A maker of restaurant equipment, selling through dealers, needs a three-tray food delivery robot. Waiters walk most of their day between kitchen and tables. They want to load several orders, choose a table on the robot and let it go; guests or staff then take the food from either end. It finds its own way, shows which tray to empty, returns and charges itself.

It works indoors among guests, on hard floors with shallow hollows, door strips and ramps. Drinks will be spilt on it. Staff wipe it daily and take the trays out for washing without tools. Anyone standing must be able to stop it at once. Dealers repair it with ordinary hand tools.

| Need | Target or limit |
|---|---|
| Volume | 1,200 a year |
| Load | 10 kg on each tray, and 10 kg of returned plates below them |
| Each tray | takes a 280 mm plate; 150 mm free height; 400 to 1,000 mm above the floor |
| Space for returned plates | 80 mm free height |
| Circle swept when turning on the spot | 550 mm at most |
| Height, empty mass | 1,350 mm, 50 kg at most |
| Speed, ramp, door strip | 1.0 m/s, 5°, 4 mm |
| Stop from full speed on a level floor, reaction included | within 550 mm |
| Glasses 70 mm across, filled to 15 mm below the rim | no spill in that stop |
| Running time | 11 h |
| A hand leaning on a tray's end | 150 N |
| Sideways shove at 1.1 m, base held | 150 N |
| Push at 1.1 m, standing free | 40 N without tipping |

The existing dock has two sprung contacts on its centre line, 109 mm (minus) and 131 mm (plus) above the floor. They press with 10 N each and supply 29.2 V at 5 A. An infrared beacon sits at 148 mm.

The designer's answer:

## What the load and the floor ask

I allow 44 kg for the robot, so it weighs 84 kg loaded. On 5° the slope takes 84 × 9.81 × sin 5° = 72 N, and rolling about 16 N.

The stop has two sides. With 50 ms of reaction, 550 mm needs at least 1.0 m/s². Liquid tilts by a/g, and slosh may double that. At 1.2 m/s² a 70 mm glass rises 2 × 35 × 0.122 = 8.5 mm, inside the 15 mm. I take 1.2 m/s²: 417 + 50 = 467 mm.

## A round base that turns in its own circle

The base is a 486 mm drum with two driven wheels on its centre line and six casters. The heavy parts lie low. Two pillars carry the trays and leave both ends open.

| Choice | Taken | Alternative | Why it loses |
|---|---|---|---|
| Drive axle | at the centre: sweeps 488 mm over the screw heads | 120 mm further back | sweeps 2 × (243 + 120) = 726 mm |
| Drive wheels | sprung | fixed to the floor plate | a 2 mm hollow can leave a wheel hanging between casters |
| Tray support | two pillars: 9.5 Nm of bending and 13 Nm of tilt at a bracket | one column at the rear | 100 N × 0.198 m + 150 N × 0.371 m = 75 Nm per tray |
| Rear casters | a pair and a tail caster | the pair alone | rigid tipping limit just after reversing is 48 N, not 62 N |

The last row is weight × lever / height: 432 N × 0.126 or 0.164 m / 1.137 m. The rear three casters stand as far back as they can swivel, about 3 mm inside the skirt.

## Keeping the drive wheels on the floor

Each wheel is a 165 mm hub motor, rated 5 Nm and 12 Nm at peak. Direct drive leaves out a gearbox, and 700°/s gives 1.0 m/s. The ramp needs (72 + 16) × 0.0825 / 2 = 3.6 Nm a wheel. Accelerating there at 0.5 m/s² needs 5.4 Nm, which is within the peak.

The axle is clamped in a milled carrier that slides on two 12 mm rods, 10 mm each way. Two springs per wheel are fitted at 47 mm from 59 mm free: 12 × 3.5 = 42 N each. With the weight of wheel and carrier, a tyre bears 121 N empty and about 142 N loaded. The stop needs (84 × 1.2 − 16) / 284 = 0.30 of friction. Stronger springs would grip better, but at the top of their travel the two tyres already bear about 380 N of the empty robot's 432 N, and the casters must stay down. Urethane stops end the travel.

If a sill puts the whole 84 kg on the drive wheels, each axle carries 412 N at 26.5 mm from its clamp. At the flat that is about 45 MPa.

The casters are bought with springs: 1 mm down and 5 mm up at the wheel. A full load uses 3 mm of that, so on a 4 mm strip a loaded caster reaches its stop and lifts the body about 2 mm.

## A metal mast inside plastic covers

Two 20 × 40 mm aluminium profiles rise from a 5 mm steel deck and are joined by a steel crossbar. No plastic lies between a tray bracket and its upright.

For the 150 N shove I count the crossbar's flat ends as hinges, so each upright takes 75 N. Above the gusset's top screws the moment is 75 × 0.698 = 52 Nm. With a section modulus of about 1,320 mm³ that is 40 MPa; the uprights' bending alone lets the top sway about 9 mm. The gusset's 3 mm foot is the harder case and needs a test.

A tray bracket carries half of the 100 N load and half of the 150 N lean: 125 N at up to 76 mm. Two dowels 28 mm apart take the tilting moment. Their 0.2 mm of play lets the bracket lean 0.4° at most.

## Seeing forward, reversing onto the dock

The lidar looks through a slot in the front skirt, with a view of about 220°. A depth camera sits above it. Below it, three infrared beams point 18° down and meet the floor about 590 mm ahead. That is beyond the 467 mm stop, so a foot or a stair edge in the middle of the path is seen in time. Two nickel-plated brass strips meet the dock's contacts, and a receiver above them follows its beacon.

## Power, stopping and wiring

The dock's 29.2 V suits eight LiFePO4 cells: 25.6 V and 25 Ah, refilled in five hours at best. The stop button has two contacts. One makes the motor driver ramp down at 1.2 m/s²; the other releases the motor relay, which a capacitor holds until the robot stands.

Cables climb the uprights behind the covers, through grommets in the deck. The motor leads hang in loops that follow the suspension.

## Spills and washing

Under the lowest tray, a loose hatch stands in a closed pan above the electronics. Foam seals, squeezed from 3 to 2 mm, close the seam between the well and the pillar covers. Each tray is held by four thumb screws and leaves between the pillars on a slant.

## Materials and processes at 1,200 a year

| Pieces | Material | Process | What it asks of the shape |
|---|---|---|---|
| Skirts, pillar covers, liners, well, hatch, trays | ABS | injection moulding | 3 mm walls, 1.6 mm ribs, draft |
| Bridge halves, screen fascia | PC-ABS | injection moulding | seam across the pull |
| Lamp lenses, camera bezel, sensor windows | PC | injection moulding | gate hidden at the rim |
| Floor plate, deck, frames, gussets, crossbar, brackets | S235 steel | laser and bend, powder coat | one thickness, simple bends |
| Wheel carriers | 6061 aluminium | milling | bush and axle seats cut in one set-up |
| Uprights | 6063 aluminium | sawn profile | cross holes set out from the foot |
| Guide rods | hardened steel | turned from ground bar | ends with play, so the carrier sets their pitch |
| Suspension springs | spring steel | coiling | closed ends |

Formed plastic sheet would need its bosses and pegs glued in, so I mould the shells. The metal needs no form tools, and its hole patterns can still change.

Motors, casters, battery, driver, computers, screen, sensors and switches are bought.

## Building and opening it

Casters, rods, wheels, springs and battery go on the floor plate first, then the boards and posts. The base can be run bare, with a test switch and stop button plugged in. Deck and uprights follow. The well drops between the uprights, and then come tray brackets, liners, crossbar, bridge and pillar covers. The front skirt goes on before the rear one, which covers its screws. For repairs in the base, the rear skirt comes off first.

## Check against the brief

| Target | Verdict |
|---|---|
| 40 kg in all | brackets met: all 100 N × 76 mm on one gives 127 MPa at the bend if only the 40 mm over the upright works, under S235's 235; plastic trays and hatch to be tested |
| 280 mm plate | met: flat tray floor about 327 × 364 mm |
| Free height 150 mm; 80 mm below | met: 168 mm; 103 mm over the hatch |
| Trays at 400 to 1,000 mm | met: floors at 490, 680 and 870 mm |
| Circle 550 mm, height 1,350 mm | met: 488 and 1,211 mm |
| 50 kg | 44 kg by estimate; to be weighed |
| 1.0 m/s and 5° | motors meet it; grip needs 88 / 284 = 0.31, and 130 / 284 = 0.46 to start at 0.5 m/s²; to be tested |
| 4 mm strip | to be tested: fully loaded, 2 mm of upward travel is left at the casters and 7 mm at the drive wheels |
| Stop in 550 mm, no spill | 467 mm and 8.5 mm by calculation; to be tested |
| Anyone standing can stop it at once | missed on ramps: once stopped, it can roll away |
| 11 h | about 12 h without the brakes: 576 Wh usable / (33 W electronics + 14 W driving); to be tested |
| 150 N on a tray's end | 158 MPa of 235 at the bracket's bend; the tilt, and a hand at the corner that loads mostly one bracket, must be worked out before release and may call for thicker steel; bracket, tray and inserts to be tested |
| 150 N shove, base held | uprights below yield: 40 MPa of about 170 for 6063-T6; gussets and joints to be tested |
| 40 N standing free | about 49 N at worst by estimate; to be tested |
| Dock | strips met: 12 mm high, centred at 109 and 131 mm, and 3 mm lower under full load; the contacts' 20 N exceeds the empty robot's rolling drag of about 8 N, so the motors, or the brakes once fitted, must hold it there, which isn't shown; following the beacon to be tested |
| Spills, daily wiping; trays out without tools | spills, and the ABS against the cleaner, to be tested; trays met: four thumb screws each |
| 1,200 a year | processes suit it; not costed |
| Repair with ordinary hand tools | hex keys, cross-head drivers and spanners fit; screws reached through the floor plate need a 250 mm blade; to be tried |
| Choosing a table, finding the way, showing the tray | screen, sensors and two lamps per tray are drawn; software still to be shown |

**Weak spots, one of them to be mended**
- The soft suspension lowers the tipping limit. The 150 N shove would topple a free-standing robot.
- A full-rate stop down a 5° ramp needs (72 + 101 − 16) / 284 = 0.55 of friction. It must go slowly there, which only shortens a slide; how slowly has to be worked out from the measured grip.
- There is no mechanical brake. Switched off, or stopped with the button, it can roll away on a ramp. Each drive wheel needs a brake that a spring closes once the robot stands, current holds open and staff can release by hand, good for 1.5 × 72 × 0.0825 / 2 = 4.5 Nm, the half extra for wear and weight. Running for 11 h leaves 576 / 11 − 47 = 5 W for all that is added; still to be worked out are brakes that draw so little and fit the hubs, about 5 mm from their carriers, a hand release that staff can reach past the skirts, and the brakes' leads.
- Nothing looks down at the rear. In front, the three beams cover only the middle 100 mm or so of the path; the camera must watch the rest. It must reverse only onto its dock, at a crawl and over floor that the camera has just seen. Anyone stepping in behind goes unseen, so its push at that speed must be shown to be harmless.
- The tyre runs 44 mm outboard of the rods, so friction in the bushes may delay the springs. This needs trying on a hollow floor.
- The well comes out only after the mast has been stripped.

The model that follows doesn't yet have the brakes. I hold back its release until they are in and the tray brackets' tilt and corner load are worked out.

design.py (build123d, millimetres) builds the pieces and their assembly, and ends with product, the parts list, where each made piece names the folder of its shop programs. Its other words: bodies: what moves as one, the first standing still; joins: how the copies of a body hold; joints: a tree, each at 0 in the pose drawn; holds_by: the pair that keeps a setting, or hand, or load; stops: copies that meet at the end of a range; rolls: how it runs on the floor; springs: their two ends; order: each copy with the way it comes from, and how far; show: about six seconds of the product at work; along: threaded on before the wire is fixed; carries: the load of its use; yearly: how many are made in a year; spec: the ratings, loads, sizes and flows of such a product; drives: what moves each axis; tools: tool points with their payload; harnesses: wires and cables with their ends, holds and runs, cut to length; tolerances: datums, sizes and fits that matter, by piece. Part 1 of 3:

FILE: design.py
"""Three-tray restaurant delivery robot: two sprung hub wheels, six sprung casters, two pillars and a screen bridge. The screen faces -y."""
import math
from functools import cache

from build123d import *


SIDES = (1, -1)
UP, DOWN, RIGHT, LEFT, FRONT, BACK = (0, 0, 1), (0, 0, -1), (1, 0, 0), (-1, 0, 0), (0, -1, 0), (0, 1, 0)
STANDING = (Align.CENTER, Align.CENTER, Align.MIN)
HANGING = (Align.CENTER, Align.CENTER, Align.MAX)
CLEAR = {3: 3.4, 4: 4.5, 5: 5.5, 6: 6.6}  # ISO 273 clearance holes


def corners(x, y, about=(0, 0)):
    return [(about[0] + i * x, about[1] + j * y) for i in SIDES for j in SIDES]


def mirrored(points):
    return [(s * x, y) for s in SIDES for x, y in points]


# Mouldings
WALL, SEAM, DRAFT = 3, 0.6, 0.7
RIB, BOSS_D, PILOT_D, SMALL_BOSS_D, SMALL_PILOT_D = 1.6, 7.6, 3.1, 6, 2.3
CUP_D = 9.5  # recess for a screw's head

# Skirts
BASE_R, SKIRT_Z, WAIST_Z = 243, 40, 300
SLOT_FLOOR_Z, SLOT_ROOF_Z, SLOT_SLOPE = 221, 254, 2
SLOT_BACK_R, SLOT_BACK_Y = 279, -172
TAB_ZS, TAB_H, TAB_L, TAB_HOLE_YS = (118, 240), 32, 31, (8, 22)
CAMERA_Z, CAMERA_WINDOW = 276, (50, 24)
CAMERA_NOSE, GASKET_W, GASKET_T = (46, 20), 4, 4
EYE_Z, EYE_PITCH, EYE_D, SCOOP_Z, SCOOP_LEAN = 194, 27, 8, 175, 12
SEAM_SLIT, SEAM_SLIT_Z, SEAM_LUG, SEAM_LUG_ZS = (4, 28), 276, (4, 26, 2), (146, 219)
SWITCH_AT, SWITCH_D = (-196, -108), 16
STRIP, STRIP_ZS, STRIP_PLAY = (56, 12, 5), (131, 109), 1  # the dock's two contacts, in windows of the rear skirt
JACK_Z, JACK_D, JACK_Y, JACK_FLANGE_D, JACK_DEPTH = 215, 13, 241.5, 17, 16  # SP13 panel socket

# Pillars and well
FLARE_R, FLARE_Z, TOP_R, COVER_TOP_Z, COVER_EDGE_R = 229.5, 600, 222, 1170, 12
EDGE_X, LINER_X, LINER_FLAT = 200, 180, 54
OPENING = [(0, 328), (70, 330), (133, 341), (168, 363), (187, 402), (195.5, 450), (EDGE_X, 560)]  # where white meets black: x, z
WELL_TOP_Z, BRIDGE_Z = 450, 1003
# Sections of the black lining: crown x and z, edge x and z, half width of the flat crown
WELL_ROWS = [(0, 355, *OPENING[0], 95), (68, 356, *OPENING[1], 92), (127, 362, *OPENING[2], 80), (157, 381, *OPENING[3], 68), (174, 411, *OPENING[4], 59), (LINER_X, WELL_TOP_Z, *OPENING[5], LINER_FLAT)]
LINER_EDGES = (195.5, 199.5, EDGE_X, EDGE_X, EDGE_X, EDGE_X, EDGE_X, EDGE_X)  # at even steps from the well to the bridge
HATCH, HATCH_R, PLATFORM, PLATFORM_R, PLATFORM_Z = (266, 376), 105, (184, 206), 66, 369
WELL_FEET, HATCH_FEET, FINGER_D = corners(78, 192), corners(70, 158) + corners(112, 108), 26
WELL_RIM, WELL_SEAL, SEAL_GAP = (2.4, 7), (3, 6), 2  # thickness and depth; the covers squeeze the seal by a third
DECK_SEAL_ARC, DECK_SEAL_LAP = 34, 6  # degrees round the deck's rim, and the apron's reach below the waist
LINER_RIB_ZS = (575, 775, 965)
COVER_SCREWS = [(s * 45, z) for z in LINER_RIB_ZS for s in SIDES]
LINER_PEG_D, LINER_PEG_L, LINER_PEG_HOLE_D = 5.8, 5, 6
SHRINK_PLAY = 0.7  # slots give this much more play each way along a pillar, for the scatter of its long mouldings
COLLAR_SCREW, COLLAR_LUG_Y, COLLAR_LUG_T = (88, 211), 205, 2.5

# Trays and their lamps
TRAY_ZS = (497, 687, 877)  # top of the rim
TRAY_W, TRAY_L, TRAY_BOW, TRAY_CORNER_R, TRAY_DISH, TRAY_LIP, TRAY_H = 372, 396, 28, 52, 7, 11, 22
TRAY_RIB_PITCH, TRAY_RIB_YS = (22.5, 18), (76, 178)  # the long ribs run out between these two
TRAY_SCREW, INSERT, INSERT_BOSS_D = (7 * TRAY_RIB_PITCH[0], 2 * TRAY_RIB_PITCH[1]), (5, 8), 9.5  # heat-set insert M4
TRAY_LUG, TRAY_LUG_L, TRAY_LUG_H = (146, 3 * TRAY_RIB_PITCH[1]), 20, 2.5  # four lugs straddle the brackets
TRAY_BRACKET_T, BRACKET_L, BRACKET_REACH, BRACKET_RISE, BRACKET_SCREW_RISE = 3, 105.8, 76, 47, 22
DOWEL_D, DOWEL_L, DOWEL_GRIP, DOWEL_PLAY, DOWEL_RISES = 4, 24, 0.02, 0.2, (12, 40)  # two dowels hold each bracket level within 0.4 degrees
BLADE_PLAY, BLADE_LEAD_IN = (1.6, 2.5), 15  # each way in the liner's slots, across and in height; they open by so many degrees to the back
LAMP, LAMP_RISE = (100, 16), 23
LAMP_BOARD, LAMP_BOARD_X, LAMP_SCREW_Y, LAMP_PLUG_Y = (128, 22), 191, 59, 36

# Bridge
BRIDGE_TOP_Z, BRIDGE_Y, BRIDGE_SPLIT_Y, BRIDGE_EDGE_R, ARCH_R = 1201, 96, 36, 16, 55
SHOULDER_XS = (128, 187)
SCREEN_AT, SCREEN_TILT, GLASS, SCREEN_ACTIVE = (0, -122, 1137), 10, (182, 110, 1.5), (154, 86)
SCREEN_BODY = (165, 100, 3.5)  # the standard 7-inch 1024 x 600 panel
FASCIA_SCREWS = mirrored([(100, 1112), (104, 1165)])
FRONT_SCREWS, REAR_SCREWS = mirrored([(152, 1126), (152, 1146)]), mirrored([(122, 1126), (122, 1146)])
STOP_HOLE_D = 22.3  # IEC 60947-5-1 panel hole
STOP_BRACKET_W, STOP_BRACKET_XS, STOP_FOOT = 44, (17, 28, 50), (43, 13)  # tip, leg and foot
SPEAKER_X, SPEAKER_Z, SPEAKER_EAR_X = 56, 1136, 40

# Frame
BRACKET_T, FRAME_T, PLATE_T = 2, 3, 5
CLINCH = {3: (4.2, 6.3, 1.5), 4: (5.4, 7.9, 2)}  # self-clinching nuts: hole, body, height
FLOOR_Z, FLOOR_R, DRIVER_HOLE_D = 90, 238.5, 12
FLOOR_TOP = FLOOR_Z + PLATE_T
DECK_Z, DECK_R, DECK_OPENING = 315, 237.5, (230, 200, 30)
DECK_TOP = DECK_Z + PLATE_T
KERB_H = 4
PAN_Z = DECK_TOP + KERB_H + WALL  # the closed floor of the well, under its hatch
POST_L = DECK_Z - FLOOR_TOP
SIDE_POST, SIDE_POST_AT, SIDE_POST_PITCH = (15, 40), (228, 15), 24
SIDE_POST_SCREWS = mirrored([(SIDE_POST_AT[0], SIDE_POST_AT[1] + s * SIDE_POST_PITCH / 2) for s in SIDES])
TAB_X, BOX_X = SIDE_POST_AT[0] + SIDE_POST[0] / 2, SIDE_POST_AT[0] - SIDE_POST[0] / 2
DECK_POST_D, DECK_POSTS = 16, mirrored([(68, -142), (160, 135)])
PROFILE, UPRIGHT_X, UPRIGHT_TOP_Z, SLOT_PITCH, SLOT_LIP = (20, 40), 207.5, 1110, 20, 1.8  # 20 x 40 profile, slot 6
UPRIGHT_FACE_X = UPRIGHT_X - PROFILE[0] / 2
SLOT_NUT, SLOT_NUT_L = [(-1.5, 2.9), (0, 2.9), (0, 5), (1.2, 5), (3.8, 3)], 12  # half of a nut for slot 6: depth behind the lips, width
GUSSET_W, GUSSET_H, GUSSET_SCREW_ZS, GUSSET_FOOT = 120, 105, (45, 92), (174, 46)
CROSSBAR_Y, CROSSBAR_H = 62, 46
CABLE_NOTCH_W, CABLE_NOTCH_H, CABLE_NOTCH_R = 44, 18, 6  # the screen's cable passes through the front flange
GROMMET_HOLE_D, FLOOR_GROMMETS, DECK_GROMMETS = 20, mirrored([(25, -104)]), corners(176, 84)

# Running gear
WHEEL_D, WHEEL_W, TRACK, RIM_R = 165, 45, 380, 62
AXLE_Z = WHEEL_D / 2
TYRE_HOLES, HUB_SCREWS, HUB_SCREW_R, HUB_COVER_Z = 36, 6, 57, 17
AXLE_D, AXLE_FLAT, AXLE_END_X = 15, 5.5, 125
DROOP, BUMP, ROD_D, ROD_X, ROD_Y, FRAME_H, BUSH_D, BUSH_L, BUFFER_T = 10, 10, 12, 146, 52, 114, 16, 20, 4
SPIGOT_D, SPIGOT_PLAY, SPIGOT_R, ROD_EDGE = 8.5, 0.2, 0.5, 0.3  # the rods' ends have play in their reamed seats, so that the carrier sets their pitch
SEAT_POSITION, BUSH_POSITION = 0.1, 0.05  # position zones of the rods' and the bushes' seats
HEAD_FLOAT = 0.5  # a wheel frame stands on its feet alone, this far from the rods' shoulders and from their washers
ROD_L, SPIGOT_L = FRAME_H - HEAD_FLOAT, FRAME_T + 2 * HEAD_FLOAT
ROD_TAP, ROD_DRILL, TOMMY_D, TOMMY_Z, WASHER_T = 26, 31, 4, 80, 1.6
CARRIER, CARRIER_STEM, CAP_T, CAP_SCREW = (35, 136, 53), 46, 8, (9, 15.5)
CARRIER_Z = FLOOR_TOP + BUFFER_T + DROOP
CAP_Z, CAP_GAP = AXLE_Z - AXLE_FLAT, 0.2  # the cap bears on the axle's flat, not on the carrier
FRAME_Z = FLOOR_TOP + FRAME_H
SPRING_Z = CARRIER_Z + CARRIER[2]
# The robot is drawn empty: each coil spring gives 42 N and 3.5 N/mm, a drive wheel bears down with 121 N and a caster with 34 N.
# Under 40 kg the body sinks 3 and a drive wheel bears down with 142 N, 130 N in a hollow of 2. Even at the bump stops
# the two wheels carry less than the empty weight, so the casters stay on the floor
SPRING = {"wire": 2.2, "outer": 24, "active_coils": 6.5, "free_length": 59, "fitted_length": FRAME_Z - SPRING_Z}
BUFFER_BORE, BUMP_STOP_D, BUMP_STOP_L = ROD_D - 0.3, 18, SPRING["fitted_length"] - BUMP  # the bump stops also centre the springs
FRAME_LEG_Y, FRAME_FOOT_Y, FRAME_SCREW = 72, 95, (8, 87)
CASTER_D, CASTER_W, CASTER_TRAIL, CASTER_PLATE, CASTER_PITCH, CASTER_PLATE_T = 63, 22, 20, 64, 50, 2.5
CASTER_PIVOT, CASTER_SWING, CASTER_SPRING, CASTER_SPRING_AT = (-16, 42), (-1.6, 7.8), (16, 16), (-14, 63)  # the arm lets the wheel drop 1 and rise 5
NOSE_CASTER = (0, -178)
CASTERS = [NOSE_CASTER, *mirrored([(131, -123), (112, 146)]), (0, 184)]  # the rear three stand as far back as they can swivel, 3 clear of the skirt

# Electrics
BATTERY, BATTERY_Y, PAD_T, CLAMP_W, CLAMP_LIP, CLAMP_SCREW = (220, 164, 104), 27, 6, 100, 24, (35, 15)
CLAMP_PLAY, CLAMP_EAR, CLAMP_EAR_Z, CLAMP_EAR_PLAY = 0.5, (15, 24), 45, 1  # two ears on each clamp stop the pack sideways
SHELF, SHELF_Y, SHELF_SCREW_Y = (326, 184), 8, 20
SHELF_Z = FRAME_Z + FRAME_T
SHELF_TIES = [(80, -70, 0), (80, -46, 0), (-80, -70, 0), (-70, -46, 0), (-112, -70, 120), (-45, -70, 90)]  # x, y and the cable's heading
DECK_TIE, CROSSBAR_TIES = (-95, -130, 105), [(140, -22, 0), (66, -36, 0)]
BOARD_T, STANDOFF_H, BOARD_MARGIN, BOARD_CORNER_R, BOARD_HOLE_D = 1.6, 8, 5, 3, 3.2
BOARD_Z = SHELF_Z + STANDOFF_H
POWER_BOARD, POWER_AT, CONTROL_BOARD, CONTROL_AT = (150, 110), (55, 40), (90, 70), (-85, 45)
BOX_T, BOX_Z, BOX_SCREW_PITCH, COMPUTER, DRIVER = 32, 231, 75, (120, 100), (130, 96)
LIDAR_Y, LIDAR_Z, LIDAR_BASE, LIDAR_D, LIDAR_H, LIDAR_PITCH = -192, 172, (56, 42), 50, 77, 40
LIDAR_LEG_X, LIDAR_LEG_Y, LIDAR_LEG_W, LIDAR_FOOT = 44, 6, 44, (58, 14)
RANGER, RANGER_EYE, RANGER_SCREW_X, RANGER_TAB_W = (92, 14, 7), (4, 1.5), 36, 10
RANGER_DIP, RANGER_SETBACK = 18, 15  # its beams meet the floor 590 ahead of the skirt
RECEIVER, RECEIVER_Z, RECEIVER_EYE, RECEIVER_EYE_D, RECEIVER_SCREW = (36, 12, 26), 141, (7, 148), 4, (11, 161)
CAMERA_BACK_Y, CAMERA_SCREW_X, CAMERA_FOOT_Y = -208, 18, -190
CONTACT_Y, CONTACT_PLATE, CONTACT_PLATE_Z, CONTACT_SCREW, CONTACT_FOOT = 233, (68, 72, 3), 135, (8, 120), (8, 213)
STUD_PITCH, STUD_L, STUD_NUT_H, RING_T = 44, 16, 2.4, 0.8
INTERFACE, INTERFACE_X, INTERFACE_HOLES = (100, 72), -85, (45, 31)


# ---------------------------------------------------------------- shared features

def facing(point, way):
    """A place at point whose z axis lies along way."""
    return Plane(origin=point, z_dir=way).location


def peg(point, way, d, length, draft=DRAFT):
    """A drafted round pin, boss or hole: d across at point, growing along way."""
    with BuildPart() as cone:
        with Locations(facing(point, way)):
            Cone(d / 2, d / 2 + length * math.tan(math.radians(draft)), length, align=STANDING)
    return cone.part


def rib(point, way, along, length, height):
    """A drafted rib whose free edge lies at point, and whose root lies along way."""
    with BuildPart() as blade:
        with BuildSketch(Plane(origin=point, x_dir=along, z_dir=way)):
            Rectangle(length, RIB)
        extrude(amount=height, taper=-DRAFT)
    return blade.part


def boss(point, way, length, d=BOSS_D, pilot=PILOT_D, ribbed=None):
    """A screw boss, cored all the way to the wall; ribbed gives the direction of its two gussets."""
    with BuildPart() as post:
        add(peg(point, way, d, length))
        if ribbed:
            add(rib(Vector(point) + Vector(way) * 10, way, ribbed, 3 * d, length - 10))
        add(peg(point, way, pilot, length, -0.55), mode=Mode.SUBTRACT)
    return post.part


def bores(plane, points, d, depth):
    """Holes of one size from plane, along its normal."""
    with BuildPart() as drills:
        with BuildSketch(plane):
            with Locations(*points):
                Circle(d / 2)
        extrude(amount=depth)
    return drills.part


def across(y):
    """The x-z plane at y; its normal points to the front."""
    return Plane.XZ.offset(-y)


# ---------------------------------------------------------------- skirts

SLOT_FLOOR = Plane(origin=(0, -BASE_R, SLOT_FLOOR_Z)).rotated((SLOT_SLOPE, 0, 0))
SLOT_ROOF = Plane(origin=(0, -BASE_R, SLOT_ROOF_Z)).rotated((-SLOT_SLOPE, 0, 0))
SWITCH_PLACE = SLOT_FLOOR.location * Pos(SWITCH_AT[0], SWITCH_AT[1] + BASE_R)
SCOOP = Plane(origin=(0, -BASE_R, SCOOP_Z), x_dir=RIGHT, z_dir=Vector(FRONT).rotate(Axis.X, -SCOOP_LEAN))
EYES = [SCOOP.location * Pos(k * EYE_PITCH, (EYE_Z - SCOOP_Z) / math.cos(math.radians(SCOOP_LEAN))) for k in (-1, 0, 1)]
RANGER_PLANE = Plane(origin=(EYES[1] * Pos(0, 0, -WALL / 2)).position, x_dir=RIGHT, z_dir=Vector(FRONT).rotate(Axis.X, RANGER_DIP)).offset(-RANGER_SETBACK)


@cache
def front_drum(inset):
    """The base with its lidar slot and sensor scoop; with an inset, the room inside it."""
    radius = BASE_R - inset
    with BuildPart() as brow:
        with Locations((0, 0, SLOT_FLOOR_Z)):
            Cylinder(radius, WAIST_Z - SEAM - SLOT_FLOOR_Z + inset, rotation=(0, 0, 90), align=STANDING)
        split(bisect_by=SLOT_ROOF.offset(inset), keep=Keep.TOP)
        fillet(brow.faces().sort_by(Axis.Z)[0].edges(), 4 - inset)
    with BuildPart() as drum:
        with Locations((0, 0, SKIRT_Z - inset)):
            Cylinder(radius, WAIST_Z, rotation=(0, 0, 90), align=STANDING)
        split(bisect_by=SLOT_FLOOR.offset(-inset), keep=Keep.BOTTOM)
        split(bisect_by=SCOOP.offset(-inset), keep=Keep.BOTTOM)
        fillet(drum.faces().sort_by(Axis.Z)[-1].edges(), 6 - inset)
        with BuildSketch(Plane.XY.offset(SLOT_FLOOR_Z - 15)):
            Circle(radius)
            with Locations((0, SLOT_BACK_Y + SLOT_BACK_R)):
                Circle(SLOT_BACK_R - inset, mode=Mode.INTERSECT)
        extrude(amount=SLOT_ROOF_Z - SLOT_FLOOR_Z + 30)
        add(brow.part)
    return drum.part


def front_skirt_moulding():
    with BuildPart() as tabs:
        for z in TAB_ZS:
            with BuildSketch(Plane.YZ):
                Polygon((TAB_L, z - TAB_H / 2), (TAB_L, z + TAB_H / 2), (-60, z + TAB_H / 2 + 1), (-60, z - TAB_H / 2 - 1), align=None)
            extrude(amount=BASE_R, both=True)
        with BuildSketch():
            Circle(BASE_R - WALL / 2)
            Rectangle(2 * BASE_R, BASE_R, align=(Align.CENTER, Align.MIN), mode=Mode.SUBTRACT)
            Circle(BASE_R - WALL)
            Polygon((TAB_X - 0.7, -75), (TAB_X + 0.7, 65), (-TAB_X - 0.7, 65), (0.7 - TAB_X, -75), align=None, mode=Mode.SUBTRACT)
        extrude(amount=WAIST_Z, mode=Mode.INTERSECT)
        add(front_drum(WALL - 1), mode=Mode.INTERSECT)
    with BuildPart() as skirt:
        add(front_drum(0))
        add(front_drum(WALL), mode=Mode.SUBTRACT)
        split(bisect_by=Plane.XZ, keep=Keep.TOP)
        add(tabs.part)
        # The lidar's head comes in through the back of the slot
        with BuildSketch(SLOT_ROOF.offset(-0.5)):
            with BuildLine():
                nose, half = LIDAR_Y + BASE_R - LIDAR_D / 2 - 1, LIDAR_D / 2
                FilletPolyline((-half - 10, nose + 70), (-half + 1, nose), (half - 1, nose), (half + 10, nose + 70), radius=half)
                Line((half + 10, nose + 70), (-half - 10, nose + 70))
            make_face()
        extrude(amount=-42, mode=Mode.SUBTRACT)
        with BuildSketch(across(-BASE_R + 10)):
            with Locations((0, CAMERA_Z)):
                SlotOverall(*CAMERA_WINDOW)
        extrude(amount=12, mode=Mode.SUBTRACT)
        with BuildSketch(Plane.YZ):  # slits in the side seams, above the tabs
            with Locations((0, SEAM_SLIT_Z)):
                Trapezoid(SEAM_SLIT[1], 2 * SEAM_SLIT[0], 85, rotation=90)
        extrude(amount=BASE_R + 1, both=True, mode=Mode.SUBTRACT)
    return skirt.part


def make_front_skirt():
    with BuildPart() as skirt:
        add(front_skirt_moulding())
        add(bores(Plane.YZ.offset(-BASE_R), [(y, z) for y in TAB_HOLE_YS for z in TAB_ZS], CLEAR[3], 2 * BASE_R), mode=Mode.SUBTRACT)
        add(bores(Plane(SWITCH_PLACE), [(0, 0)], SWITCH_D + 0.25, -WALL), mode=Mode.SUBTRACT)
        add([bores(Plane(eye), [(0, 0)], EYE_D, -WALL) for eye in EYES], mode=Mode.SUBTRACT)
        with Locations(*[facing((s * (BASE_R - WALL), TAB_HOLE_YS[0], z), (s, 0, 0)) for s in SIDES for z in TAB_ZS]):
            Cone(1.5, 3.86, 2.36, align=HANGING, mode=Mode.SUBTRACT)  # ISO 10642 M3, sunk 0.5
    return skirt.part


SKIRT_SEAT_X = BASE_R - 1.6  # spot faces under the rear skirt's screws


@cache
def rear_drum():
    with BuildPart() as drum:
        with Locations((0, 0, SKIRT_Z)):
            Cylinder(BASE_R, WAIST_Z - SEAM - SKIRT_Z, rotation=(0, 0, -90), align=STANDING)
        add(peg((0, JACK_Y, JACK_Z), BACK, JACK_FLANGE_D + 1, 3, 30), mode=Mode.SUBTRACT)
    return drum.part


def make_rear_skirt():
    with BuildPart() as room:
        Cylinder(BASE_R - WALL, WAIST_Z + 10, rotation=(0, 0, -90), align=STANDING)
        for x in (-130, -45, 45, 130):
            edge_y = math.sqrt((BASE_R - WALL) ** 2 - x ** 2) - 8
            add(rib((x, edge_y, 198), BACK, UP, 190, 12), mode=Mode.SUBTRACT)
        add(peg((0, JACK_Y - WALL, JACK_Z), BACK, JACK_FLANGE_D + 5, 3, 30), mode=Mode.SUBTRACT)
    inside, (reach, root, thick) = BASE_R - WALL, SEAM_LUG
    with BuildPart() as lugs:  # they go behind the front skirt's edge
        with BuildSketch():
            Polygon((inside - 1.8, -reach), (inside - 0.8, -reach), (inside - 0.2, 1), (inside + 1, 1), (inside + 1, root), (inside - 1.3, root), align=None)
            mirror(about=Plane.YZ)
        extrude(amount=WAIST_Z)
        with BuildSketch(Plane.YZ):
            for z in SEAM_LUG_ZS:
                Polygon((-reach, z - thick / 2), (root, z - thick / 2 - 0.4), (root, z + thick / 2 + 0.4), (-reach, z + thick / 2), align=None)
        extrude(amount=BASE_R, both=True, mode=Mode.INTERSECT)
    with BuildPart() as skirt:
        add(rear_drum())
        add(room.part, mode=Mode.SUBTRACT)
        split(bisect_by=across(SEAM), keep=Keep.BOTTOM)
        with BuildSketch(Plane.YZ):  # notches at the floor plate
            Polygon((0, FLOOR_Z - 1.5), (26, FLOOR_Z - 1), (26, FLOOR_TOP + 1), (0, FLOOR_TOP + 1.5), align=None)
        extrude(amount=BASE_R + 1, both=True, mode=Mode.SUBTRACT)
        with BuildSketch(across(BASE_R)):  # for the socket, the charging strips and the dock receiver's eyes
            add(circles((JACK_D + 0.2, [(0, JACK_Z)])))
            with Locations(*[(0, z) for z in STRIP_ZS]):
                RectangleRounded(STRIP[0] + 2 * STRIP_PLAY, STRIP[1] + 2 * STRIP_PLAY, STRIP_PLAY)
            add(circles((RECEIVER_EYE_D + 2 * STRIP_PLAY, mirrored([RECEIVER_EYE]))))
        extrude(amount=10, mode=Mode.SUBTRACT)
        add(lugs.part)
        screws = [(TAB_HOLE_YS[1], z) for z in TAB_ZS]
        for s in SIDES:
            add(bores(Plane.YZ.offset(s * TAB_X), screws, CLEAR[3], s * 10), mode=Mode.SUBTRACT)
            add(bores(Plane.YZ.offset(s * SKIRT_SEAT_X), screws, 7, s * 3), mode=Mode.SUBTRACT)
    return skirt.part


def make_camera_bezel():
    with BuildPart() as bezel:
        with BuildSketch():
            SlotOverall(CAMERA_WINDOW[0] + 4, CAMERA_WINDOW[1] + 4)
        extrude(amount=-1.5)
        with BuildSketch():
            SlotOverall(CAMERA_WINDOW[0] - 0.1, CAMERA_WINDOW[1] - 0.1)
        extrude(amount=4.5, taper=DRAFT)
        with BuildSketch(Plane.XY.offset(-1.5)):
            SlotOverall(CAMERA_WINDOW[0] - 3, CAMERA_WINDOW[1] - 3)
        extrude(amount=6, taper=DRAFT, mode=Mode.SUBTRACT)
    return bezel.part


def make_camera_gasket():
    """Squeezed between the camera and its bezel."""
    with BuildPart() as gasket:
        with BuildSketch():
            SlotOverall(CAMERA_NOSE[0] + 2 * GASKET_W, CAMERA_NOSE[1] + 2 * GASKET_W)
            SlotOverall(*CAMERA_NOSE, mode=Mode.SUBTRACT)
        extrude(amount=GASKET_T)
    return gasket.part


def make_sensor_window():
    """A pane with parallel faces, which the slanting beam passes unbent."""
    with BuildPart() as window:
        Cylinder(EYE_D / 2 + 1.5, 1.2, align=HANGING)
        Cylinder(EYE_D / 2 - 0.05, 2, align=STANDING)
        chamfer(window.edges().sort_by(Axis.Z)[-1], 0.3)
    return window.part


# ---------------------------------------------------------------- pillars and well

LEAN = (FLARE_R - TOP_R) / (COVER_TOP_Z - FLARE_Z)


def hull_radius(z):
    flare = BASE_R - FLARE_R - LEAN * (FLARE_Z - WAIST_Z)
    return FLARE_R - LEAN * (z - FLARE_Z) + flare * (max(FLARE_Z - z, 0) / (FLARE_Z - WAIST_Z)) ** 2


@cache
def hull(inset):
    """The round, tapering body above the waist."""
    with BuildPart() as body:
        with BuildSketch(Plane.XZ.rotated((0, 0, 180))) as half:
            with BuildLine():
                knee, foot, top = (FLARE_R - inset, FLARE_Z), (BASE_R - inset, WAIST_Z), COVER_TOP_Z - inset
                TangentArc(knee, foot, tangent=(LEAN, -1))
                Polyline(foot, (0, WAIST_Z), (0, top), (TOP_R - inset, top), knee)
            make_face()
            fillet(half.vertices().group_by(Axis.Y)[-1].sort_by(Axis.X)[-1], COVER_EDGE_R - inset)
        revolve(axis=Axis.Z)
    return body.part


@cache
def opening():
    """All that lies inboard of a pillar cover's edge."""
    with BuildPart() as prism:
        with BuildSketch(Plane.XZ):
            with BuildLine():
                start = (SEAM / 2, OPENING[0][1])
                Spline(start, *OPENING[1:], tangents=[(1, 0.015), (0, 1)])
                Polyline(OPENING[-1], (EDGE_X, 1400), (-400, 1400), (-400, 100), (SEAM / 2, 100), start)
            make_face()
        extrude(amount=400, both=True)
    return prism.part


def lining(rows, inset, depth):
    """A loft of crowned sections: flat in the middle, curving away to tuck in behind the covers' edges."""
    with BuildPart() as band:
        for x, z, edge_x, edge_z, flat in rows:
            fall = Vector(edge_x - x, 0, edge_z - z)
            run = math.sqrt((hull_radius(edge_z) - WALL - SEAM) ** 2 - edge_x ** 2) - flat
            radius = (run ** 2 + fall.length ** 2) / (2 * fall.length)
            angle = math.asin(run / radius) + 10 / radius
            end = (flat + (radius - inset) * math.sin(angle), radius - (radius - inset) * math.cos(angle))
            with BuildSketch(Plane(origin=(x, 0, z), x_dir=BACK, z_dir=Vector(BACK).cross(fall))):
                with BuildLine():
                    Line((-flat, inset), (flat, inset))
                    TangentArc((flat, inset), end, tangent=(1, 0))
                    Polyline(end, (end[0] + depth / 2, depth), (-end[0] - depth / 2, depth), (-end[0], end[1]))
                    TangentArc((-flat, inset), (-end[0], end[1]), tangent=(-1, 0))
                make_face()
        loft()
    return band.part


CUP_FLOOR_X = LINER_X + 16  # the screws that draw cover and liner together bear here
COVER_BOSS_X = CUP_FLOOR_X + 2.5


def make_pillar_cover():
    with BuildPart() as lugs:  # under the deck
        for s in SIDES:
            with BuildSketch(across(s * COLLAR_LUG_Y)):
                start, low = COLLAR_SCREW[0] - 7, DECK_Z - COLLAR_LUG_T
                Polygon((start, low), (start + 14, low), (start + 100, low - 1.6), (start + 100, DECK_Z), (start, DECK_Z), align=None)
            extrude(amount=-s * 20)
        add(hull(WALL / 2), mode=Mode.INTERSECT)
    with BuildPart() as cover:
        add(hull(0))
        add(hull(WALL), mode=Mode.SUBTRACT)
        add(opening(), mode=Mode.SUBTRACT)
        add(lugs.part)
        for y, z in COVER_SCREWS:
            reach = math.sqrt((hull_radius(z) - WALL / 2) ** 2 - y ** 2) - COVER_BOSS_X
            add(boss((COVER_BOSS_X, y, z), RIGHT, reach, ribbed=UP))
        for z in (480, 670, 860):  # ribs that bear on the upright
            back = UPRIGHT_X + PROFILE[0] / 2
            add(rib((back, 0, z), RIGHT, BACK, PROFILE[1] - 4, hull_radius(z) - WALL / 2 - back))
        with BuildSketch(Plane.XY.offset(DECK_Z + 1)):
            with Locations(*[(COLLAR_SCREW[0] - 7, s * COLLAR_SCREW[1]) for s in SIDES]):
                SlotCenterToCenter(14, CLEAR[4])
        extrude(amount=-5, mode=Mode.SUBTRACT)
    return cover.part


LAMP_ZS = [z + LAMP_RISE for z in TRAY_ZS]
BRACKET_ZS = [z - TRAY_H for z in TRAY_ZS]
BRACKET_SCREWS = [(s * SLOT_PITCH / 2, z + BRACKET_SCREW_RISE) for z in BRACKET_ZS for s in SIDES]
DOWELS = [(0, z + rise) for z in BRACKET_ZS for rise in DOWEL_RISES]
LINER_PEGS = list(zip((SLOT_PITCH / 2, 0, SLOT_PITCH / 2), LINER_RIB_ZS))  # the middle one enters a hole in the upright, the others its slot


@cache
def liner_body(inset):
    step = (BRIDGE_Z - WELL_TOP_Z) / (len(LINER_EDGES) - 1)
    rows = [(LINER_X, WELL_TOP_Z + k * step, x, WELL_TOP_Z + k * step, LINER_FLAT) for k, x in enumerate(LINER_EDGES)]
    cup_wall = min(inset, COVER_BOSS_X - CUP_FLOOR_X)
    with BuildPart() as body:
        add(lining(rows, inset, 80 + inset))
        for y, z in COVER_SCREWS:
            add(peg((CUP_FLOOR_X + cup_wall, y, z), LEFT, CUP_D + 1.6 * cup_wall, 20, 1), mode=Mode.SUBTRACT)
    return body.part


def make_pillar_liner():
    """Three pegs set it on the upright, round which it is screwed to the cover. The tray brackets pass through it without touching."""
    with BuildPart() as room:
        add(liner_body(WALL))
        for z in LINER_RIB_ZS:  # ribs that bear on the upright
            add(rib((UPRIGHT_FACE_X, 0, z), LEFT, BACK, PROFILE[1] - 4, 16), mode=Mode.SUBTRACT)
        for y, z in mirrored([(LAMP_SCREW_Y, z) for z in LAMP_ZS]):
            add(peg((LAMP_BOARD_X, y, z), LEFT, SMALL_BOSS_D, 10), mode=Mode.SUBTRACT)
        r = LINER_PEG_D / 2
        pilot = [(0, -16), (r + 0.2, -16), (r, SLOT_LIP), (r - 0.7, LINER_PEG_L), (0, LINER_PEG_L)]
        add([Plane.YZ.location * Pos(y, z, UPRIGHT_FACE_X) * turned(pilot) for y, z in LINER_PEGS], mode=Mode.SUBTRACT)
    with BuildPart() as liner:
        add(liner_body(0))
        split(bisect_by=Plane.XY.offset(WELL_TOP_Z + SEAM), keep=Keep.TOP)
        split(bisect_by=Plane.XY.offset(BRIDGE_Z - SEAM), keep=Keep.BOTTOM)
        add(hull(WALL + SEAM), mode=Mode.INTERSECT)
        add(room.part, mode=Mode.SUBTRACT)
        with BuildSketch(Plane.YZ.offset(LINER_X - 1)):
            with Locations(*[(0, z) for z in LAMP_ZS]):
                SlotOverall(LAMP[0] + 0.3, LAMP[1] + 0.3)
        extrude(amount=WALL + 2, mode=Mode.SUBTRACT)
        with BuildSketch(Plane.YZ.offset(LINER_X - 0.1)):
            with Locations(*[(0, z - TRAY_BRACKET_T / 2) for z in BRACKET_ZS]):
                RectangleRounded(BRACKET_L + 2 * BLADE_PLAY[0], TRAY_BRACKET_T + 2 * BLADE_PLAY[1], 1)
        extrude(amount=WALL + 1, taper=-BLADE_LEAD_IN, mode=Mode.SUBTRACT)
        tip = UPRIGHT_FACE_X + LINER_PEG_L
        add([peg((tip, y, z), LEFT, SMALL_PILOT_D, tip - LINER_X - WALL + 0.5, -0.55) for y, z in LINER_PEGS], mode=Mode.SUBTRACT)
        extrude(Plane.YZ.offset(CUP_FLOOR_X) * slots(CLEAR[4], SHRINK_PLAY, COVER_SCREWS, 90), WALL, mode=Mode.SUBTRACT)
        for y, z in mirrored([(LAMP_SCREW_Y, z) for z in LAMP_ZS]):
            add(peg((LAMP_BOARD_X, y, z), LEFT, SMALL_PILOT_D, 8.6, -0.5), mode=Mode.SUBTRACT)
    return liner.part


WELL_TOP = Plane.XY.offset(WELL_TOP_Z - SEAM / 2)


@cache
def well_band(inset):
    rows = [(-x, z, -edge_x, edge_z, flat) for x, z, edge_x, edge_z, flat in WELL_ROWS[:0:-1]] + WELL_ROWS
    return lining(rows, inset, 130 + inset)


@cache
def well_body():
    with BuildPart() as body:
        add(hull(WALL + SEAL_GAP))
        split(bisect_by=WELL_TOP, keep=Keep.BOTTOM)
        add(well_band(0), mode=Mode.INTERSECT)
    return body.part


def pan(wall):
    """The recess under the hatch, which catches what is spilt; with a wall, its outside."""
    grow = wall - SEAM / 2
    with BuildPart() as recess:
        with BuildSketch(Plane.XY.offset(PAN_Z - wall)):
            RectangleRounded(HATCH[0] + 2 * grow, HATCH[1] + 2 * grow, HATCH_R + grow)
        extrude(amount=60, taper=-1)
        fillet(recess.edges().group_by(Axis.Z)[0], 3 + wall)
    return recess.part


def make_well():
    with BuildPart() as rims:  # turned down along both edges, for the seals
        add(hull(WALL))
        add(hull(WALL + SEAL_GAP + WELL_RIM[0]), mode=Mode.SUBTRACT)
        add(well_band(WELL_RIM[1]), mode=Mode.SUBTRACT)
    with BuildPart() as room:
        add(well_band(WALL))
        add(rims.part, mode=Mode.SUBTRACT)
        add(pan(WALL), mode=Mode.SUBTRACT)
        for x, y in WELL_FEET:
            add(boss((x, y, DECK_TOP), UP, 30), mode=Mode.SUBTRACT)
        for x, y in HATCH_FEET:  # rings that pass the hatch's load to the deck
            add(boss((x, y, DECK_TOP), UP, KERB_H + 1, 9.5, 6), mode=Mode.SUBTRACT)
        add(peg((0, 0, DECK_TOP), UP, 5, KERB_H + 1), mode=Mode.SUBTRACT)  # the gate's pip
    with BuildPart() as well:
        add(well_body())
        add(room.part, mode=Mode.SUBTRACT)
        add(pan(0), mode=Mode.SUBTRACT)
    return well.part


def make_well_seal():
    """It is stuck to the well's rim and fills the seam to the covers, so that a spill runs off outside."""
    with BuildPart() as seal:
        add(hull(WALL + SEAL_GAP - WELL_SEAL[0]))
        add(hull(WALL + SEAL_GAP), mode=Mode.SUBTRACT)
        split(bisect_by=WELL_TOP, keep=Keep.BOTTOM)
        split(bisect_by=across(-LINER_FLAT), keep=Keep.TOP)
        add(well_band(SEAM), mode=Mode.INTERSECT)
        add(well_band(SEAM + WELL_SEAL[1]), mode=Mode.SUBTRACT)
    return seal.part


def make_deck_seal():
    """It grips the deck's rim, and its apron shuts the covers' seam and the waist above the camera or the socket."""
    low = WAIST_Z - DECK_SEAL_LAP
    with BuildPart() as seal:
        with BuildSketch(Plane.XZ.rotated((0, 0, -90 - DECK_SEAL_ARC / 2))):
            section = [(0, DECK_Z), (-7, DECK_Z), (-7, DECK_Z - 2), (-1.5, DECK_Z - 3), (0, low), (2, low), (3.6, low + 2), (3.6, WAIST_Z),
                       (1.5, DECK_TOP + 1.2), (-7, DECK_TOP + 1.2), (-7, DECK_TOP), (0, DECK_TOP)]
            Polygon(*[(DECK_R + out, z) for out, z in section], align=None)
        revolve(axis=Axis.Z, revolution_arc=DECK_SEAL_ARC)
    return seal.part


@cache
def platform(inset):
    with BuildPart() as mound:
        with BuildSketch(Plane.XY.offset(PLATFORM_Z - inset)):
            RectangleRounded(PLATFORM[0] - inset, PLATFORM[1] - inset, PLATFORM_R - inset / 2)
        extrude(amount=-24, taper=-35)
        fillet(mound.edges().group_by(Axis.Z)[-1], 6 - inset)
    return mound.part


@cache
def hatch_body():
    with BuildPart() as body:
        with BuildSketch(Plane.XY.offset(WAIST_Z + 5)):
            RectangleRounded(*HATCH, HATCH_R)
        extrude(amount=100, taper=DRAFT)
        add(well_band(0), mode=Mode.INTERSECT)
        add(platform(0))
    return body.part


def make_well_hatch():
    with BuildPart() as room:
        add(well_band(WALL))
        add(platform(WALL))
        for x, y in HATCH_FEET:  # legs near the rim, so that no load tips it
            add(boss((x, y, PAN_Z), UP, 38, 9.5, 6), mode=Mode.SUBTRACT)
        foot_x, foot_y = HATCH_FEET[0]
        for s in SIDES:
            add(rib((s * foot_x, 0, PLATFORM_Z - 29), UP, BACK, 2 * foot_y - 7, 28), mode=Mode.SUBTRACT)
        for y in (-55, 0, 55):
            add(rib((0, y, PLATFORM_Z - 15), UP, RIGHT, 2 * foot_x, 14), mode=Mode.SUBTRACT)
    with BuildPart() as hatch:
        add(hatch_body())
        add(room.part, mode=Mode.SUBTRACT)
        add(peg((0, HATCH[1] / 2 - 5, PLATFORM_Z), DOWN, FINGER_D, PLATFORM_Z - PAN_Z), mode=Mode.SUBTRACT)  # finger notch at the rear
    return hatch.part


# ---------------------------------------------------------------- trays and lamps

def tray_plan(inset, waisted):
    """Bowed ends and round corners; the rim is waisted where it passes the pillars."""
    waist = LINER_X - 0.6 - inset
    x, y = TRAY_W / 2 - inset if waisted else waist, TRAY_L / 2 - inset
    with BuildSketch() as plan:
        with BuildLine():
            for s in SIDES:
                ThreePointArc((x, s * (y - TRAY_BOW)), (0, s * y), (-x, s * (y - TRAY_BOW)))
                bends = [(s * x, 104), (s * waist, 62), (s * waist, -62), (s * x, -104)] if waisted else []
                Polyline((s * x, y - TRAY_BOW), *bends, (s * x, TRAY_BOW - y))
        make_face()
        fillet(plan.vertices(), TRAY_CORNER_R - inset)
    return plan.sketch


def tray_slab(top, bottom, waisted):
    """A loft between two plans, each given as (z, inset)."""
    with BuildPart() as slab:
        loft([Pos(0, 0, z) * tray_plan(inset, waisted) for z, inset in (top, bottom)], ruled=True)
    return slab.part


@cache
def tray_body():
    with BuildPart() as body:
        add(tray_slab((0, 0.5), (-TRAY_H - 5, -1), True))
        fillet(body.edges().group_by(Axis.Z)[-1], 2.5)
        add(tray_slab((1, 5), (-TRAY_DISH, 14), False), mode=Mode.SUBTRACT)
        fillet(body.edges().filter_by_position(Axis.Z, -TRAY_DISH - 0.1, -TRAY_DISH + 0.1), 5)
    return body.part


def make_tray():
    height = TRAY_H - TRAY_DISH - WALL / 2
    with BuildPart() as long_rib:
        add(rib((0, 0, -TRAY_H), UP, BACK, 2 * TRAY_RIB_YS[1], height))
        with BuildSketch(Plane.YZ):
            half = [(TRAY_RIB_YS[0], -TRAY_H - 1), (TRAY_RIB_YS[1], height - TRAY_H)]
            Polygon(*half, *[(-y, z) for y, z in half[::-1]], align=None)
        extrude(amount=WALL, both=True, mode=Mode.INTERSECT)
    with BuildPart() as long_ribs:
        with GridLocations(TRAY_RIB_PITCH[0], 0, 15, 1):
            add(long_rib.part)
        add(tray_slab((0, 14), (-TRAY_H - 1, 15), False), mode=Mode.INTERSECT)
    with BuildPart() as room:
        add(tray_slab((-WALL, 3.3), (-TRAY_H - 8, 2.3), True))
        with Locations((0, 0, -TRAY_LIP)):
            Box(2 * TRAY_W, 2 * TRAY_L, 30, align=HANGING)
        add(tray_slab((-2, 5), (-TRAY_DISH - WALL, 13), False), mode=Mode.SUBTRACT)
        for k in range(-4, 5):  # ribs underneath
            add(rib((0, k * TRAY_RIB_PITCH[1], -TRAY_H), UP, RIGHT, 320, height), mode=Mode.SUBTRACT)
        add(long_ribs.part, mode=Mode.SUBTRACT)
        add(peg((0, 0, -TRAY_H - TRAY_LUG_H), UP, 4, height + TRAY_LUG_H), mode=Mode.SUBTRACT)  # the gate's pip
        for x, y in corners(*TRAY_SCREW):
            add(peg((x, y, -TRAY_H), UP, INSERT_BOSS_D, height), mode=Mode.SUBTRACT)
        with BuildSketch(Plane.XY.offset(-TRAY_H)):
            with Locations(*corners(*TRAY_LUG)):
                Rectangle(TRAY_LUG_L, RIB)
        extrude(amount=-TRAY_LUG_H, taper=5, mode=Mode.SUBTRACT)
    with BuildPart() as tray:
        add(tray_body())
        add(room.part, mode=Mode.SUBTRACT)
        add([peg((x, y, -TRAY_H), UP, INSERT[0], height - 1, -0.55) for x, y in corners(*TRAY_SCREW)], mode=Mode.SUBTRACT)
    return tray.part


def make_lamp_lens():
    """Shut in between the liner and its lamp board; z = 0 lies on the board."""
    depth = LAMP_BOARD_X - LINER_X
    with BuildPart() as lens:
        with BuildSketch():
            SlotOverall(LAMP[0] + 2.4, LAMP[1] + 2.4)
        extrude(amount=depth - WALL, taper=DRAFT)
        with BuildSketch(Plane.XY.offset(depth - WALL)):
            SlotOverall(*LAMP)
        extrude(amount=WALL, taper=1)
        fillet(lens.edges().group_by(Axis.Z)[-1], 0.8)
        with BuildSketch():
            SlotOverall(LAMP[0] - 2.4, LAMP[1] - 2.4)
        extrude(amount=depth - 2, taper=1.5, mode=Mode.SUBTRACT)
    return lens.part


# ---------------------------------------------------------------- bridge

SCREEN_PLANE = Plane(origin=SCREEN_AT, x_dir=RIGHT, z_dir=Vector(FRONT).rotate(Axis.X, -SCREEN_TILT))


def arch(inset):
    """The opening under the bridge: the liners' section, carried round two corners and across."""
    run = math.sqrt((hull_radius(BRIDGE_Z) - WALL - SEAM) ** 2 - EDGE_X ** 2) - LINER_FLAT
    radius = (run ** 2 + (EDGE_X - LINER_X) ** 2) / (2 * (EDGE_X - LINER_X))
    corner_x, crown = LINER_X - ARCH_R, ARCH_R + inset
    with BuildSketch(Plane.YZ.offset(corner_x).shift_origin((corner_x, 0, BRIDGE_Z))) as section:
        with BuildLine():
            for s in SIDES:
                knee = (s * LINER_FLAT, crown + abs(s * LINER_FLAT - BRIDGE_SPLIT_Y) * math.tan(math.radians(DRAFT)))
                slope = Line((BRIDGE_SPLIT_Y, crown), knee)
                flare = JernArc(knee, slope % 1, radius - inset, s * 70)
                tip = flare @ 1 + (flare % 1) * 15
                Polyline(flare @ 1, tip, (tip.X, 0), (0, 0))
        make_face()
    with BuildPart() as tunnel:
        revolve(section.sketch, Axis((corner_x, 0, BRIDGE_Z), BACK), 120)
        extrude(section.sketch, amount=corner_x, dir=LEFT)
        mirror(about=Plane.YZ)
    return tunnel.part


@cache
def bridge_body(inset, way):
    """The bridge in front of its seam (way -1) or behind it (way 1), run on past both covers."""
    top, low = BRIDGE_TOP_Z - inset, COVER_TOP_Z + 1 - inset
    half = [(SHOULDER_XS[0] - inset / 4, top), (SHOULDER_XS[1] - inset / 4, low), (EDGE_X + 30, low), (EDGE_X + 30, BRIDGE_Z - 5)]
    with BuildPart() as body:
        with BuildSketch(across(BRIDGE_SPLIT_Y)) as outline:
            Polygon(*half[::-1], *[(-x, z) for x, z in half], align=None)
            fillet(outline.vertices().group_by(Axis.Y)[-1], 60 - inset)
            fillet([v for v in outline.vertices() if abs(v.Y - low) < 0.1 and abs(v.X) < EDGE_X], 30 + inset)
        extrude(amount=BRIDGE_SPLIT_Y - way * (BRIDGE_Y - inset), taper=DRAFT)
        face = body.faces().sort_by(Axis.Y)[0 if way < 0 else -1]
        fillet(face.edges().filter_by(lambda e: e.center().Z > low - 5), BRIDGE_EDGE_R - inset)
        split(bisect_by=Plane(origin=(0, BRIDGE_SPLIT_Y, BRIDGE_Z + 0.1)), keep=Keep.TOP)
        add(arch(inset), mode=Mode.SUBTRACT)
        if way > 0:
            for x, z in REAR_SCREWS:
                add(peg((x, CROSSBAR_Y + WALL - inset, z), BACK, CUP_D + 1.4 * inset, 40, 1), mode=Mode.SUBTRACT)
    return body.part


def bridge_shell(way):
    with BuildPart() as shell:
        add(bridge_body(0, way))
        Box(2 * EDGE_X - SEAM, 4 * BRIDGE_Y, 2 * BRIDGE_TOP_Z, align=STANDING, mode=Mode.INTERSECT)
        add(bridge_body(WALL, way), mode=Mode.SUBTRACT)
    return shell.part


def make_bridge_front():
    with BuildPart() as front:
        add(bridge_shell(-1))
        reach = BRIDGE_Y - CROSSBAR_Y - 1
        for x, z in FRONT_SCREWS:
            add(boss((x, -CROSSBAR_Y, z), FRONT, reach, ribbed=RIGHT))
        with BuildSketch(across(WALL - BRIDGE_Y)):  # behind the fascia
            with Locations((0, SCREEN_AT[2])):
                RectangleRounded(150, 84, 10)
            with Locations(*FASCIA_SCREWS):
                Circle(CLEAR[4] / 2)
        extrude(amount=WALL, mode=Mode.SUBTRACT)
        add(bores(Plane.XY.offset(BRIDGE_TOP_Z), [(0, 0)], STOP_HOLE_D, -10), mode=Mode.SUBTRACT)
    return front.part


def make_bridge_rear():
    with BuildPart() as rear:
        add(bridge_shell(1))
        with BuildSketch(across(BRIDGE_Y)):  # sound slots
            with Locations(*mirrored([(SPEAKER_X, SPEAKER_Z)])):
                with GridLocations(7, 0, 8, 1):
                    SlotOverall(26, 3, rotation=90)
        extrude(amount=WALL, mode=Mode.SUBTRACT)
        add(bores(across(CROSSBAR_Y + WALL), REAR_SCREWS, CLEAR[4], WALL), mode=Mode.SUBTRACT)
    return rear.part


@cache
def fascia_body(inset):
    """The gloss pod round the screen: a wide shield at the bridge that narrows to the tilted glass."""
    root = Plane(origin=(0, 20 - BRIDGE_Y, SCREEN_AT[2]), x_dir=RIGHT, z_dir=FRONT)
    waist = Plane(origin=(0, -BRIDGE_Y - 10, SCREEN_AT[2]), x_dir=RIGHT, z_dir=Vector(FRONT).rotate(Axis.X, -SCREEN_TILT * 0.7))
    rows = [(root, [(110, -66), (178, 30), (126, 61)], 22), (waist, [(104, -61), (152, 10), (118, 59)], 18), (SCREEN_PLANE, [(95, -58), (108, 4), (96, 58)], 8)]
    with BuildPart() as pod:
        for plane, half, radius in rows:
            with BuildSketch(plane.offset(-inset)) as outline:
                Polygon(*half, *[(-x, z) for x, z in half[::-1]], align=None)
                if inset:
                    offset(amount=-0.75 * inset, kind=Kind.INTERSECTION)
                fillet(outline.vertices(), radius - inset / 2)
        loft()
    return pod.part


def make_screen_fascia():
    with BuildPart() as room:
        add(fascia_body(WALL))
        for x, z in FASCIA_SCREWS:
            add(boss((x, -BRIDGE_Y + 1, z), FRONT, 36), mode=Mode.SUBTRACT)
    with BuildPart() as fascia:
        add(fascia_body(0))
        add(room.part, mode=Mode.SUBTRACT)
        add(fascia_seat(), mode=Mode.SUBTRACT)
        add(glass_recess(), mode=Mode.SUBTRACT)
        with BuildSketch(across(-BRIDGE_Y)):
            with Locations((0, SCREEN_AT[2] - 0.5)):
                RectangleRounded(SCREEN_BODY[0] + 1, SCREEN_BODY[1] + 0.5, 1)
        extrude(amount=50, mode=Mode.SUBTRACT)
    return fascia.part


def fascia_seat():
    """The bridge's face, and all behind the fascia's root."""
    with BuildPart() as seat:
        add(bridge_body(0, -1))
        with Locations((0, 5 - BRIDGE_Y, BRIDGE_Z)):
            Box(2 * BASE_R, 2 * BRIDGE_Y, 260, align=(Align.CENTER, Align.MIN, Align.MIN))
    return seat.part

def glass_recess():
    with BuildPart() as recess:
        with BuildSketch(SCREEN_PLANE.offset(-1)):
            RectangleRounded(GLASS[0] + 0.4, GLASS[1] + 0.4, 4)
        extrude(amount=2, taper=-SCREEN_TILT - 2)
    return recess.part


# ---------------------------------------------------------------- sheet metal

RODS = corners(ROD_X, ROD_Y)
FRAME_SCREWS = [p for s in SIDES for p in corners(*FRAME_SCREW, (s * ROD_X, 0))]
CASTER_SCREWS = [p for at in CASTERS for p in corners(CASTER_PITCH / 2, CASTER_PITCH / 2, at)]
CLAMP_SCREWS = corners(CLAMP_SCREW[0], BATTERY[1] / 2 + CLAMP_SCREW[1], (0, BATTERY_Y))
LIDAR_FEET = corners(*LIDAR_FOOT, (0, LIDAR_Y + LIDAR_LEG_Y))
LIDAR_SCREWS = corners(LIDAR_PITCH / 2, LIDAR_PITCH / 2)
RANGER_SCREWS = mirrored([(RANGER_SCREW_X, 0)])
SHELF_SCREWS = corners(ROD_X, SHELF_SCREW_Y)
UPRIGHT_SCREWS = corners(UPRIGHT_X, SLOT_PITCH / 2)
CAMERA_FEET = mirrored([(CAMERA_SCREW_X, CAMERA_FOOT_Y)])
SPEAKER_SCREWS = mirrored([(SPEAKER_X + s * SPEAKER_EAR_X, SPEAKER_Z) for s in SIDES])
INTERFACE_SCREWS = corners(*INTERFACE_HOLES, (INTERFACE_X, 0))
PAD_GAP = PAD_T - 2  # the foam is squeezed by a third
BATTERY_Z = FLOOR_TOP + PAD_GAP
CLAMP_H = BATTERY[2] + 2 * PAD_GAP


def board_holes(size, about=(0, 0)):
    return corners(size[0] / 2 - BOARD_MARGIN, size[1] / 2 - BOARD_MARGIN, about)


POWER_HOLES = board_holes(POWER_BOARD) + [(0, s * (POWER_BOARD[1] / 2 - BOARD_MARGIN)) for s in SIDES]
BOARD_SCREWS = [(POWER_AT[0] + x, POWER_AT[1] + y) for x, y in POWER_HOLES] + board_holes(CONTROL_BOARD, CONTROL_AT)


def folded(plane, points, t):
    """The section of a bent strip: points trace one face, the metal lies to their left, inside radii are one thickness."""
    turns = [(Vector(b) - Vector(a)).cross(Vector(c) - Vector(b)).Z for a, b, c in zip(points, points[1:], points[2:])]
    lefts = [(Vector(b) - Vector(a)).normalized().rotate(Axis.Z, 90) * t for a, b in zip(points, points[1:])]
    others = [Vector(p) + (before + after) / (1 + before.dot(after) / t ** 2) for p, before, after in zip(points, [Vector(), *lefts], [*lefts, Vector()])]
    with BuildSketch(plane) as section:
        with BuildLine():
            Polyline(*points, *others[::-1], close=True)
        make_face()
        for point, other, turn in zip(points[1:], others[1:], turns):
            for corner, radius in zip((point, other), (2 * t, t) if turn > 0 else (t, 2 * t)):
                fillet(section.vertices().sort_by_distance(corner)[0], radius)
    return section.sketch


def circles(*groups):
    """Holes for a sketch, in groups of (diameter, points)."""
    with BuildSketch() as holes:
        for d, points in groups:
            with Locations(*points):
                Circle(d / 2)
    return holes.sketch


def slots(width, play, points, angle=0):
    """Slotted holes that give so much play each way."""
    with BuildSketch() as holes:
        with Locations(*points):
            SlotCenterToCenter(2 * play, width, rotation=angle)
    return holes.sketch


def tie_slots(*ties):
    """Pairs of slots that leave a bridge for a cable tie."""
    with BuildSketch() as holes:
        with Locations(*[Location((x, y), angle) for x, y, angle in ties]):
            with GridLocations(0, 10, 1, 2):
                SlotOverall(8, 4)
    return holes.sketch


def rod_seat(point, way):
    """A reamed hole for a guide rod's spigot, with its lead-in."""
    r = SPIGOT_D / 2
    return facing(point, way) * turned([(0, 0), (r + SPIGOT_R, 0), (r, SPIGOT_R), (r, PLATE_T), (0, PLATE_T)])


def make_floor_plate():
    with BuildSketch() as window:  # for the wheel, its carrier and its cable
        with Locations((TRACK / 2, 0)):
            RectangleRounded(WHEEL_W + 7, WHEEL_D + 9, 14)
        with Locations((ROD_X, 0)):
            Rectangle(60, CARRIER_STEM + 8)
        with Locations((AXLE_END_X - 32, 0)):
            RectangleRounded(60, 84, 10)
    with BuildPart() as plate:
        with BuildSketch():
            Circle(FLOOR_R)
            with PolarLocations(0, 2):
                add(window.sketch, mode=Mode.SUBTRACT)
            add(circles((5, CASTER_SCREWS + FRAME_SCREWS + CLAMP_SCREWS), (4, LIDAR_FEET + mirrored([CONTACT_FOOT])),
                        (CLEAR[6], DECK_POSTS), (CLEAR[5], SIDE_POST_SCREWS), (GROMMET_HOLE_D, FLOOR_GROMMETS),
                        (DRIVER_HOLE_D, WELL_FEET)), mode=Mode.SUBTRACT)  # the last pass a driver to the well's screws
            add(slots(DRIVER_HOLE_D, 10, corners(COLLAR_SCREW[0], COLLAR_SCREW[1] + 10), 90), mode=Mode.SUBTRACT)  # and these notches to the collar's
        extrude(amount=PLATE_T)
        add([rod_seat((x, y, PLATE_T), DOWN) for x, y in RODS], mode=Mode.SUBTRACT)
    return plate.part


def make_wheel_frame():
    half = [(FRAME_LEG_Y, FRAME_H), (FRAME_LEG_Y, 0), (FRAME_FOOT_Y, 0)]
    with BuildPart() as frame:
        extrude(folded(Plane.YZ, [(-y, z) for y, z in half[::-1]] + half, FRAME_T), CARRIER[0] / 2, both=True)
        extrude(circles((CLEAR[5], corners(*FRAME_SCREW)), (3, [(0, s * SHELF_SCREW_Y) for s in SIDES])), FRAME_H + FRAME_T, mode=Mode.SUBTRACT)
        add([rod_seat((0, s * ROD_Y, FRAME_H), UP) for s in SIDES], mode=Mode.SUBTRACT)
    return frame.part


def make_battery_clamp():
    ear_x, (ear_l, ear_h) = BATTERY[0] / 2 + CLAMP_EAR_PLAY, CLAMP_EAR
    with BuildPart() as clamp:
        extrude(folded(Plane.YZ, [(-CLAMP_LIP, CLAMP_H), (CLAMP_PLAY, CLAMP_H), (CLAMP_PLAY, 0), (CLAMP_SCREW[1] + 9, 0)], BRACKET_T), CLAMP_W / 2, both=True)
        extrude(folded(Plane.XY.offset(CLAMP_EAR_Z), [(-ear_x, -ear_l), (-ear_x, CLAMP_PLAY), (ear_x, CLAMP_PLAY), (ear_x, -ear_l)], BRACKET_T), ear_h / 2, both=True)
        extrude(circles((CLEAR[5], mirrored([CLAMP_SCREW]))), BRACKET_T, mode=Mode.SUBTRACT)
    return clamp.part


def make_battery_pad():
    with BuildPart() as pad:
        with BuildSketch():
            RectangleRounded(CLAMP_W - 4, CLAMP_LIP - 6, 2)
        extrude(amount=PAD_T)
    return pad.part


def make_board_shelf():
    with BuildPart() as shelf:
        with BuildSketch():
            with Locations((0, SHELF_Y)):
                RectangleRounded(*SHELF, 8)
            add(circles((CLEAR[3], SHELF_SCREWS), (14, RODS), (4.2, BOARD_SCREWS)), mode=Mode.SUBTRACT)
            add(tie_slots(*SHELF_TIES), mode=Mode.SUBTRACT)
        extrude(amount=BRACKET_T)
    return shelf.part


def make_top_deck():
    with BuildPart() as deck:
        with BuildSketch():
            Circle(DECK_R)
            RectangleRounded(*DECK_OPENING, mode=Mode.SUBTRACT)  # the boards are reached through it until the well goes on
            add(circles((CLEAR[6], DECK_POSTS), (CLEAR[5], SIDE_POST_SCREWS + UPRIGHT_SCREWS), (CLEAR[4], WELL_FEET), (GROMMET_HOLE_D, DECK_GROMMETS),
                        (5, corners(*GUSSET_FOOT)), (4, corners(*COLLAR_SCREW) + CAMERA_FEET)), mode=Mode.SUBTRACT)
            add(tie_slots(DECK_TIE), mode=Mode.SUBTRACT)
        extrude(amount=PLATE_T)
    return deck.part


GUSSET_SCREWS = mirrored([(SLOT_PITCH / 2, z) for z in GUSSET_SCREW_ZS])


def make_gusset():
    foot_x = GUSSET_FOOT[0] - UPRIGHT_FACE_X
    half = [(GUSSET_W / 2, 0), (GUSSET_W / 2, 22), (PROFILE[1] / 2, GUSSET_H)]
    with BuildPart() as gusset:
        extrude(folded(Plane.XZ, [(foot_x - 11, 0), (0, 0), (0, GUSSET_H)], FRAME_T), GUSSET_W / 2, both=True)
        with BuildSketch(Plane.YZ):
            Polygon(*half, *[(-y, z) for y, z in half[::-1]], align=None)
            add(circles((CLEAR[5], GUSSET_SCREWS)), mode=Mode.SUBTRACT)
        extrude(amount=-50, mode=Mode.INTERSECT)
        extrude(circles((CLEAR[5], [(foot_x, s * GUSSET_FOOT[1]) for s in SIDES])), FRAME_T, mode=Mode.SUBTRACT)
    return gusset.part
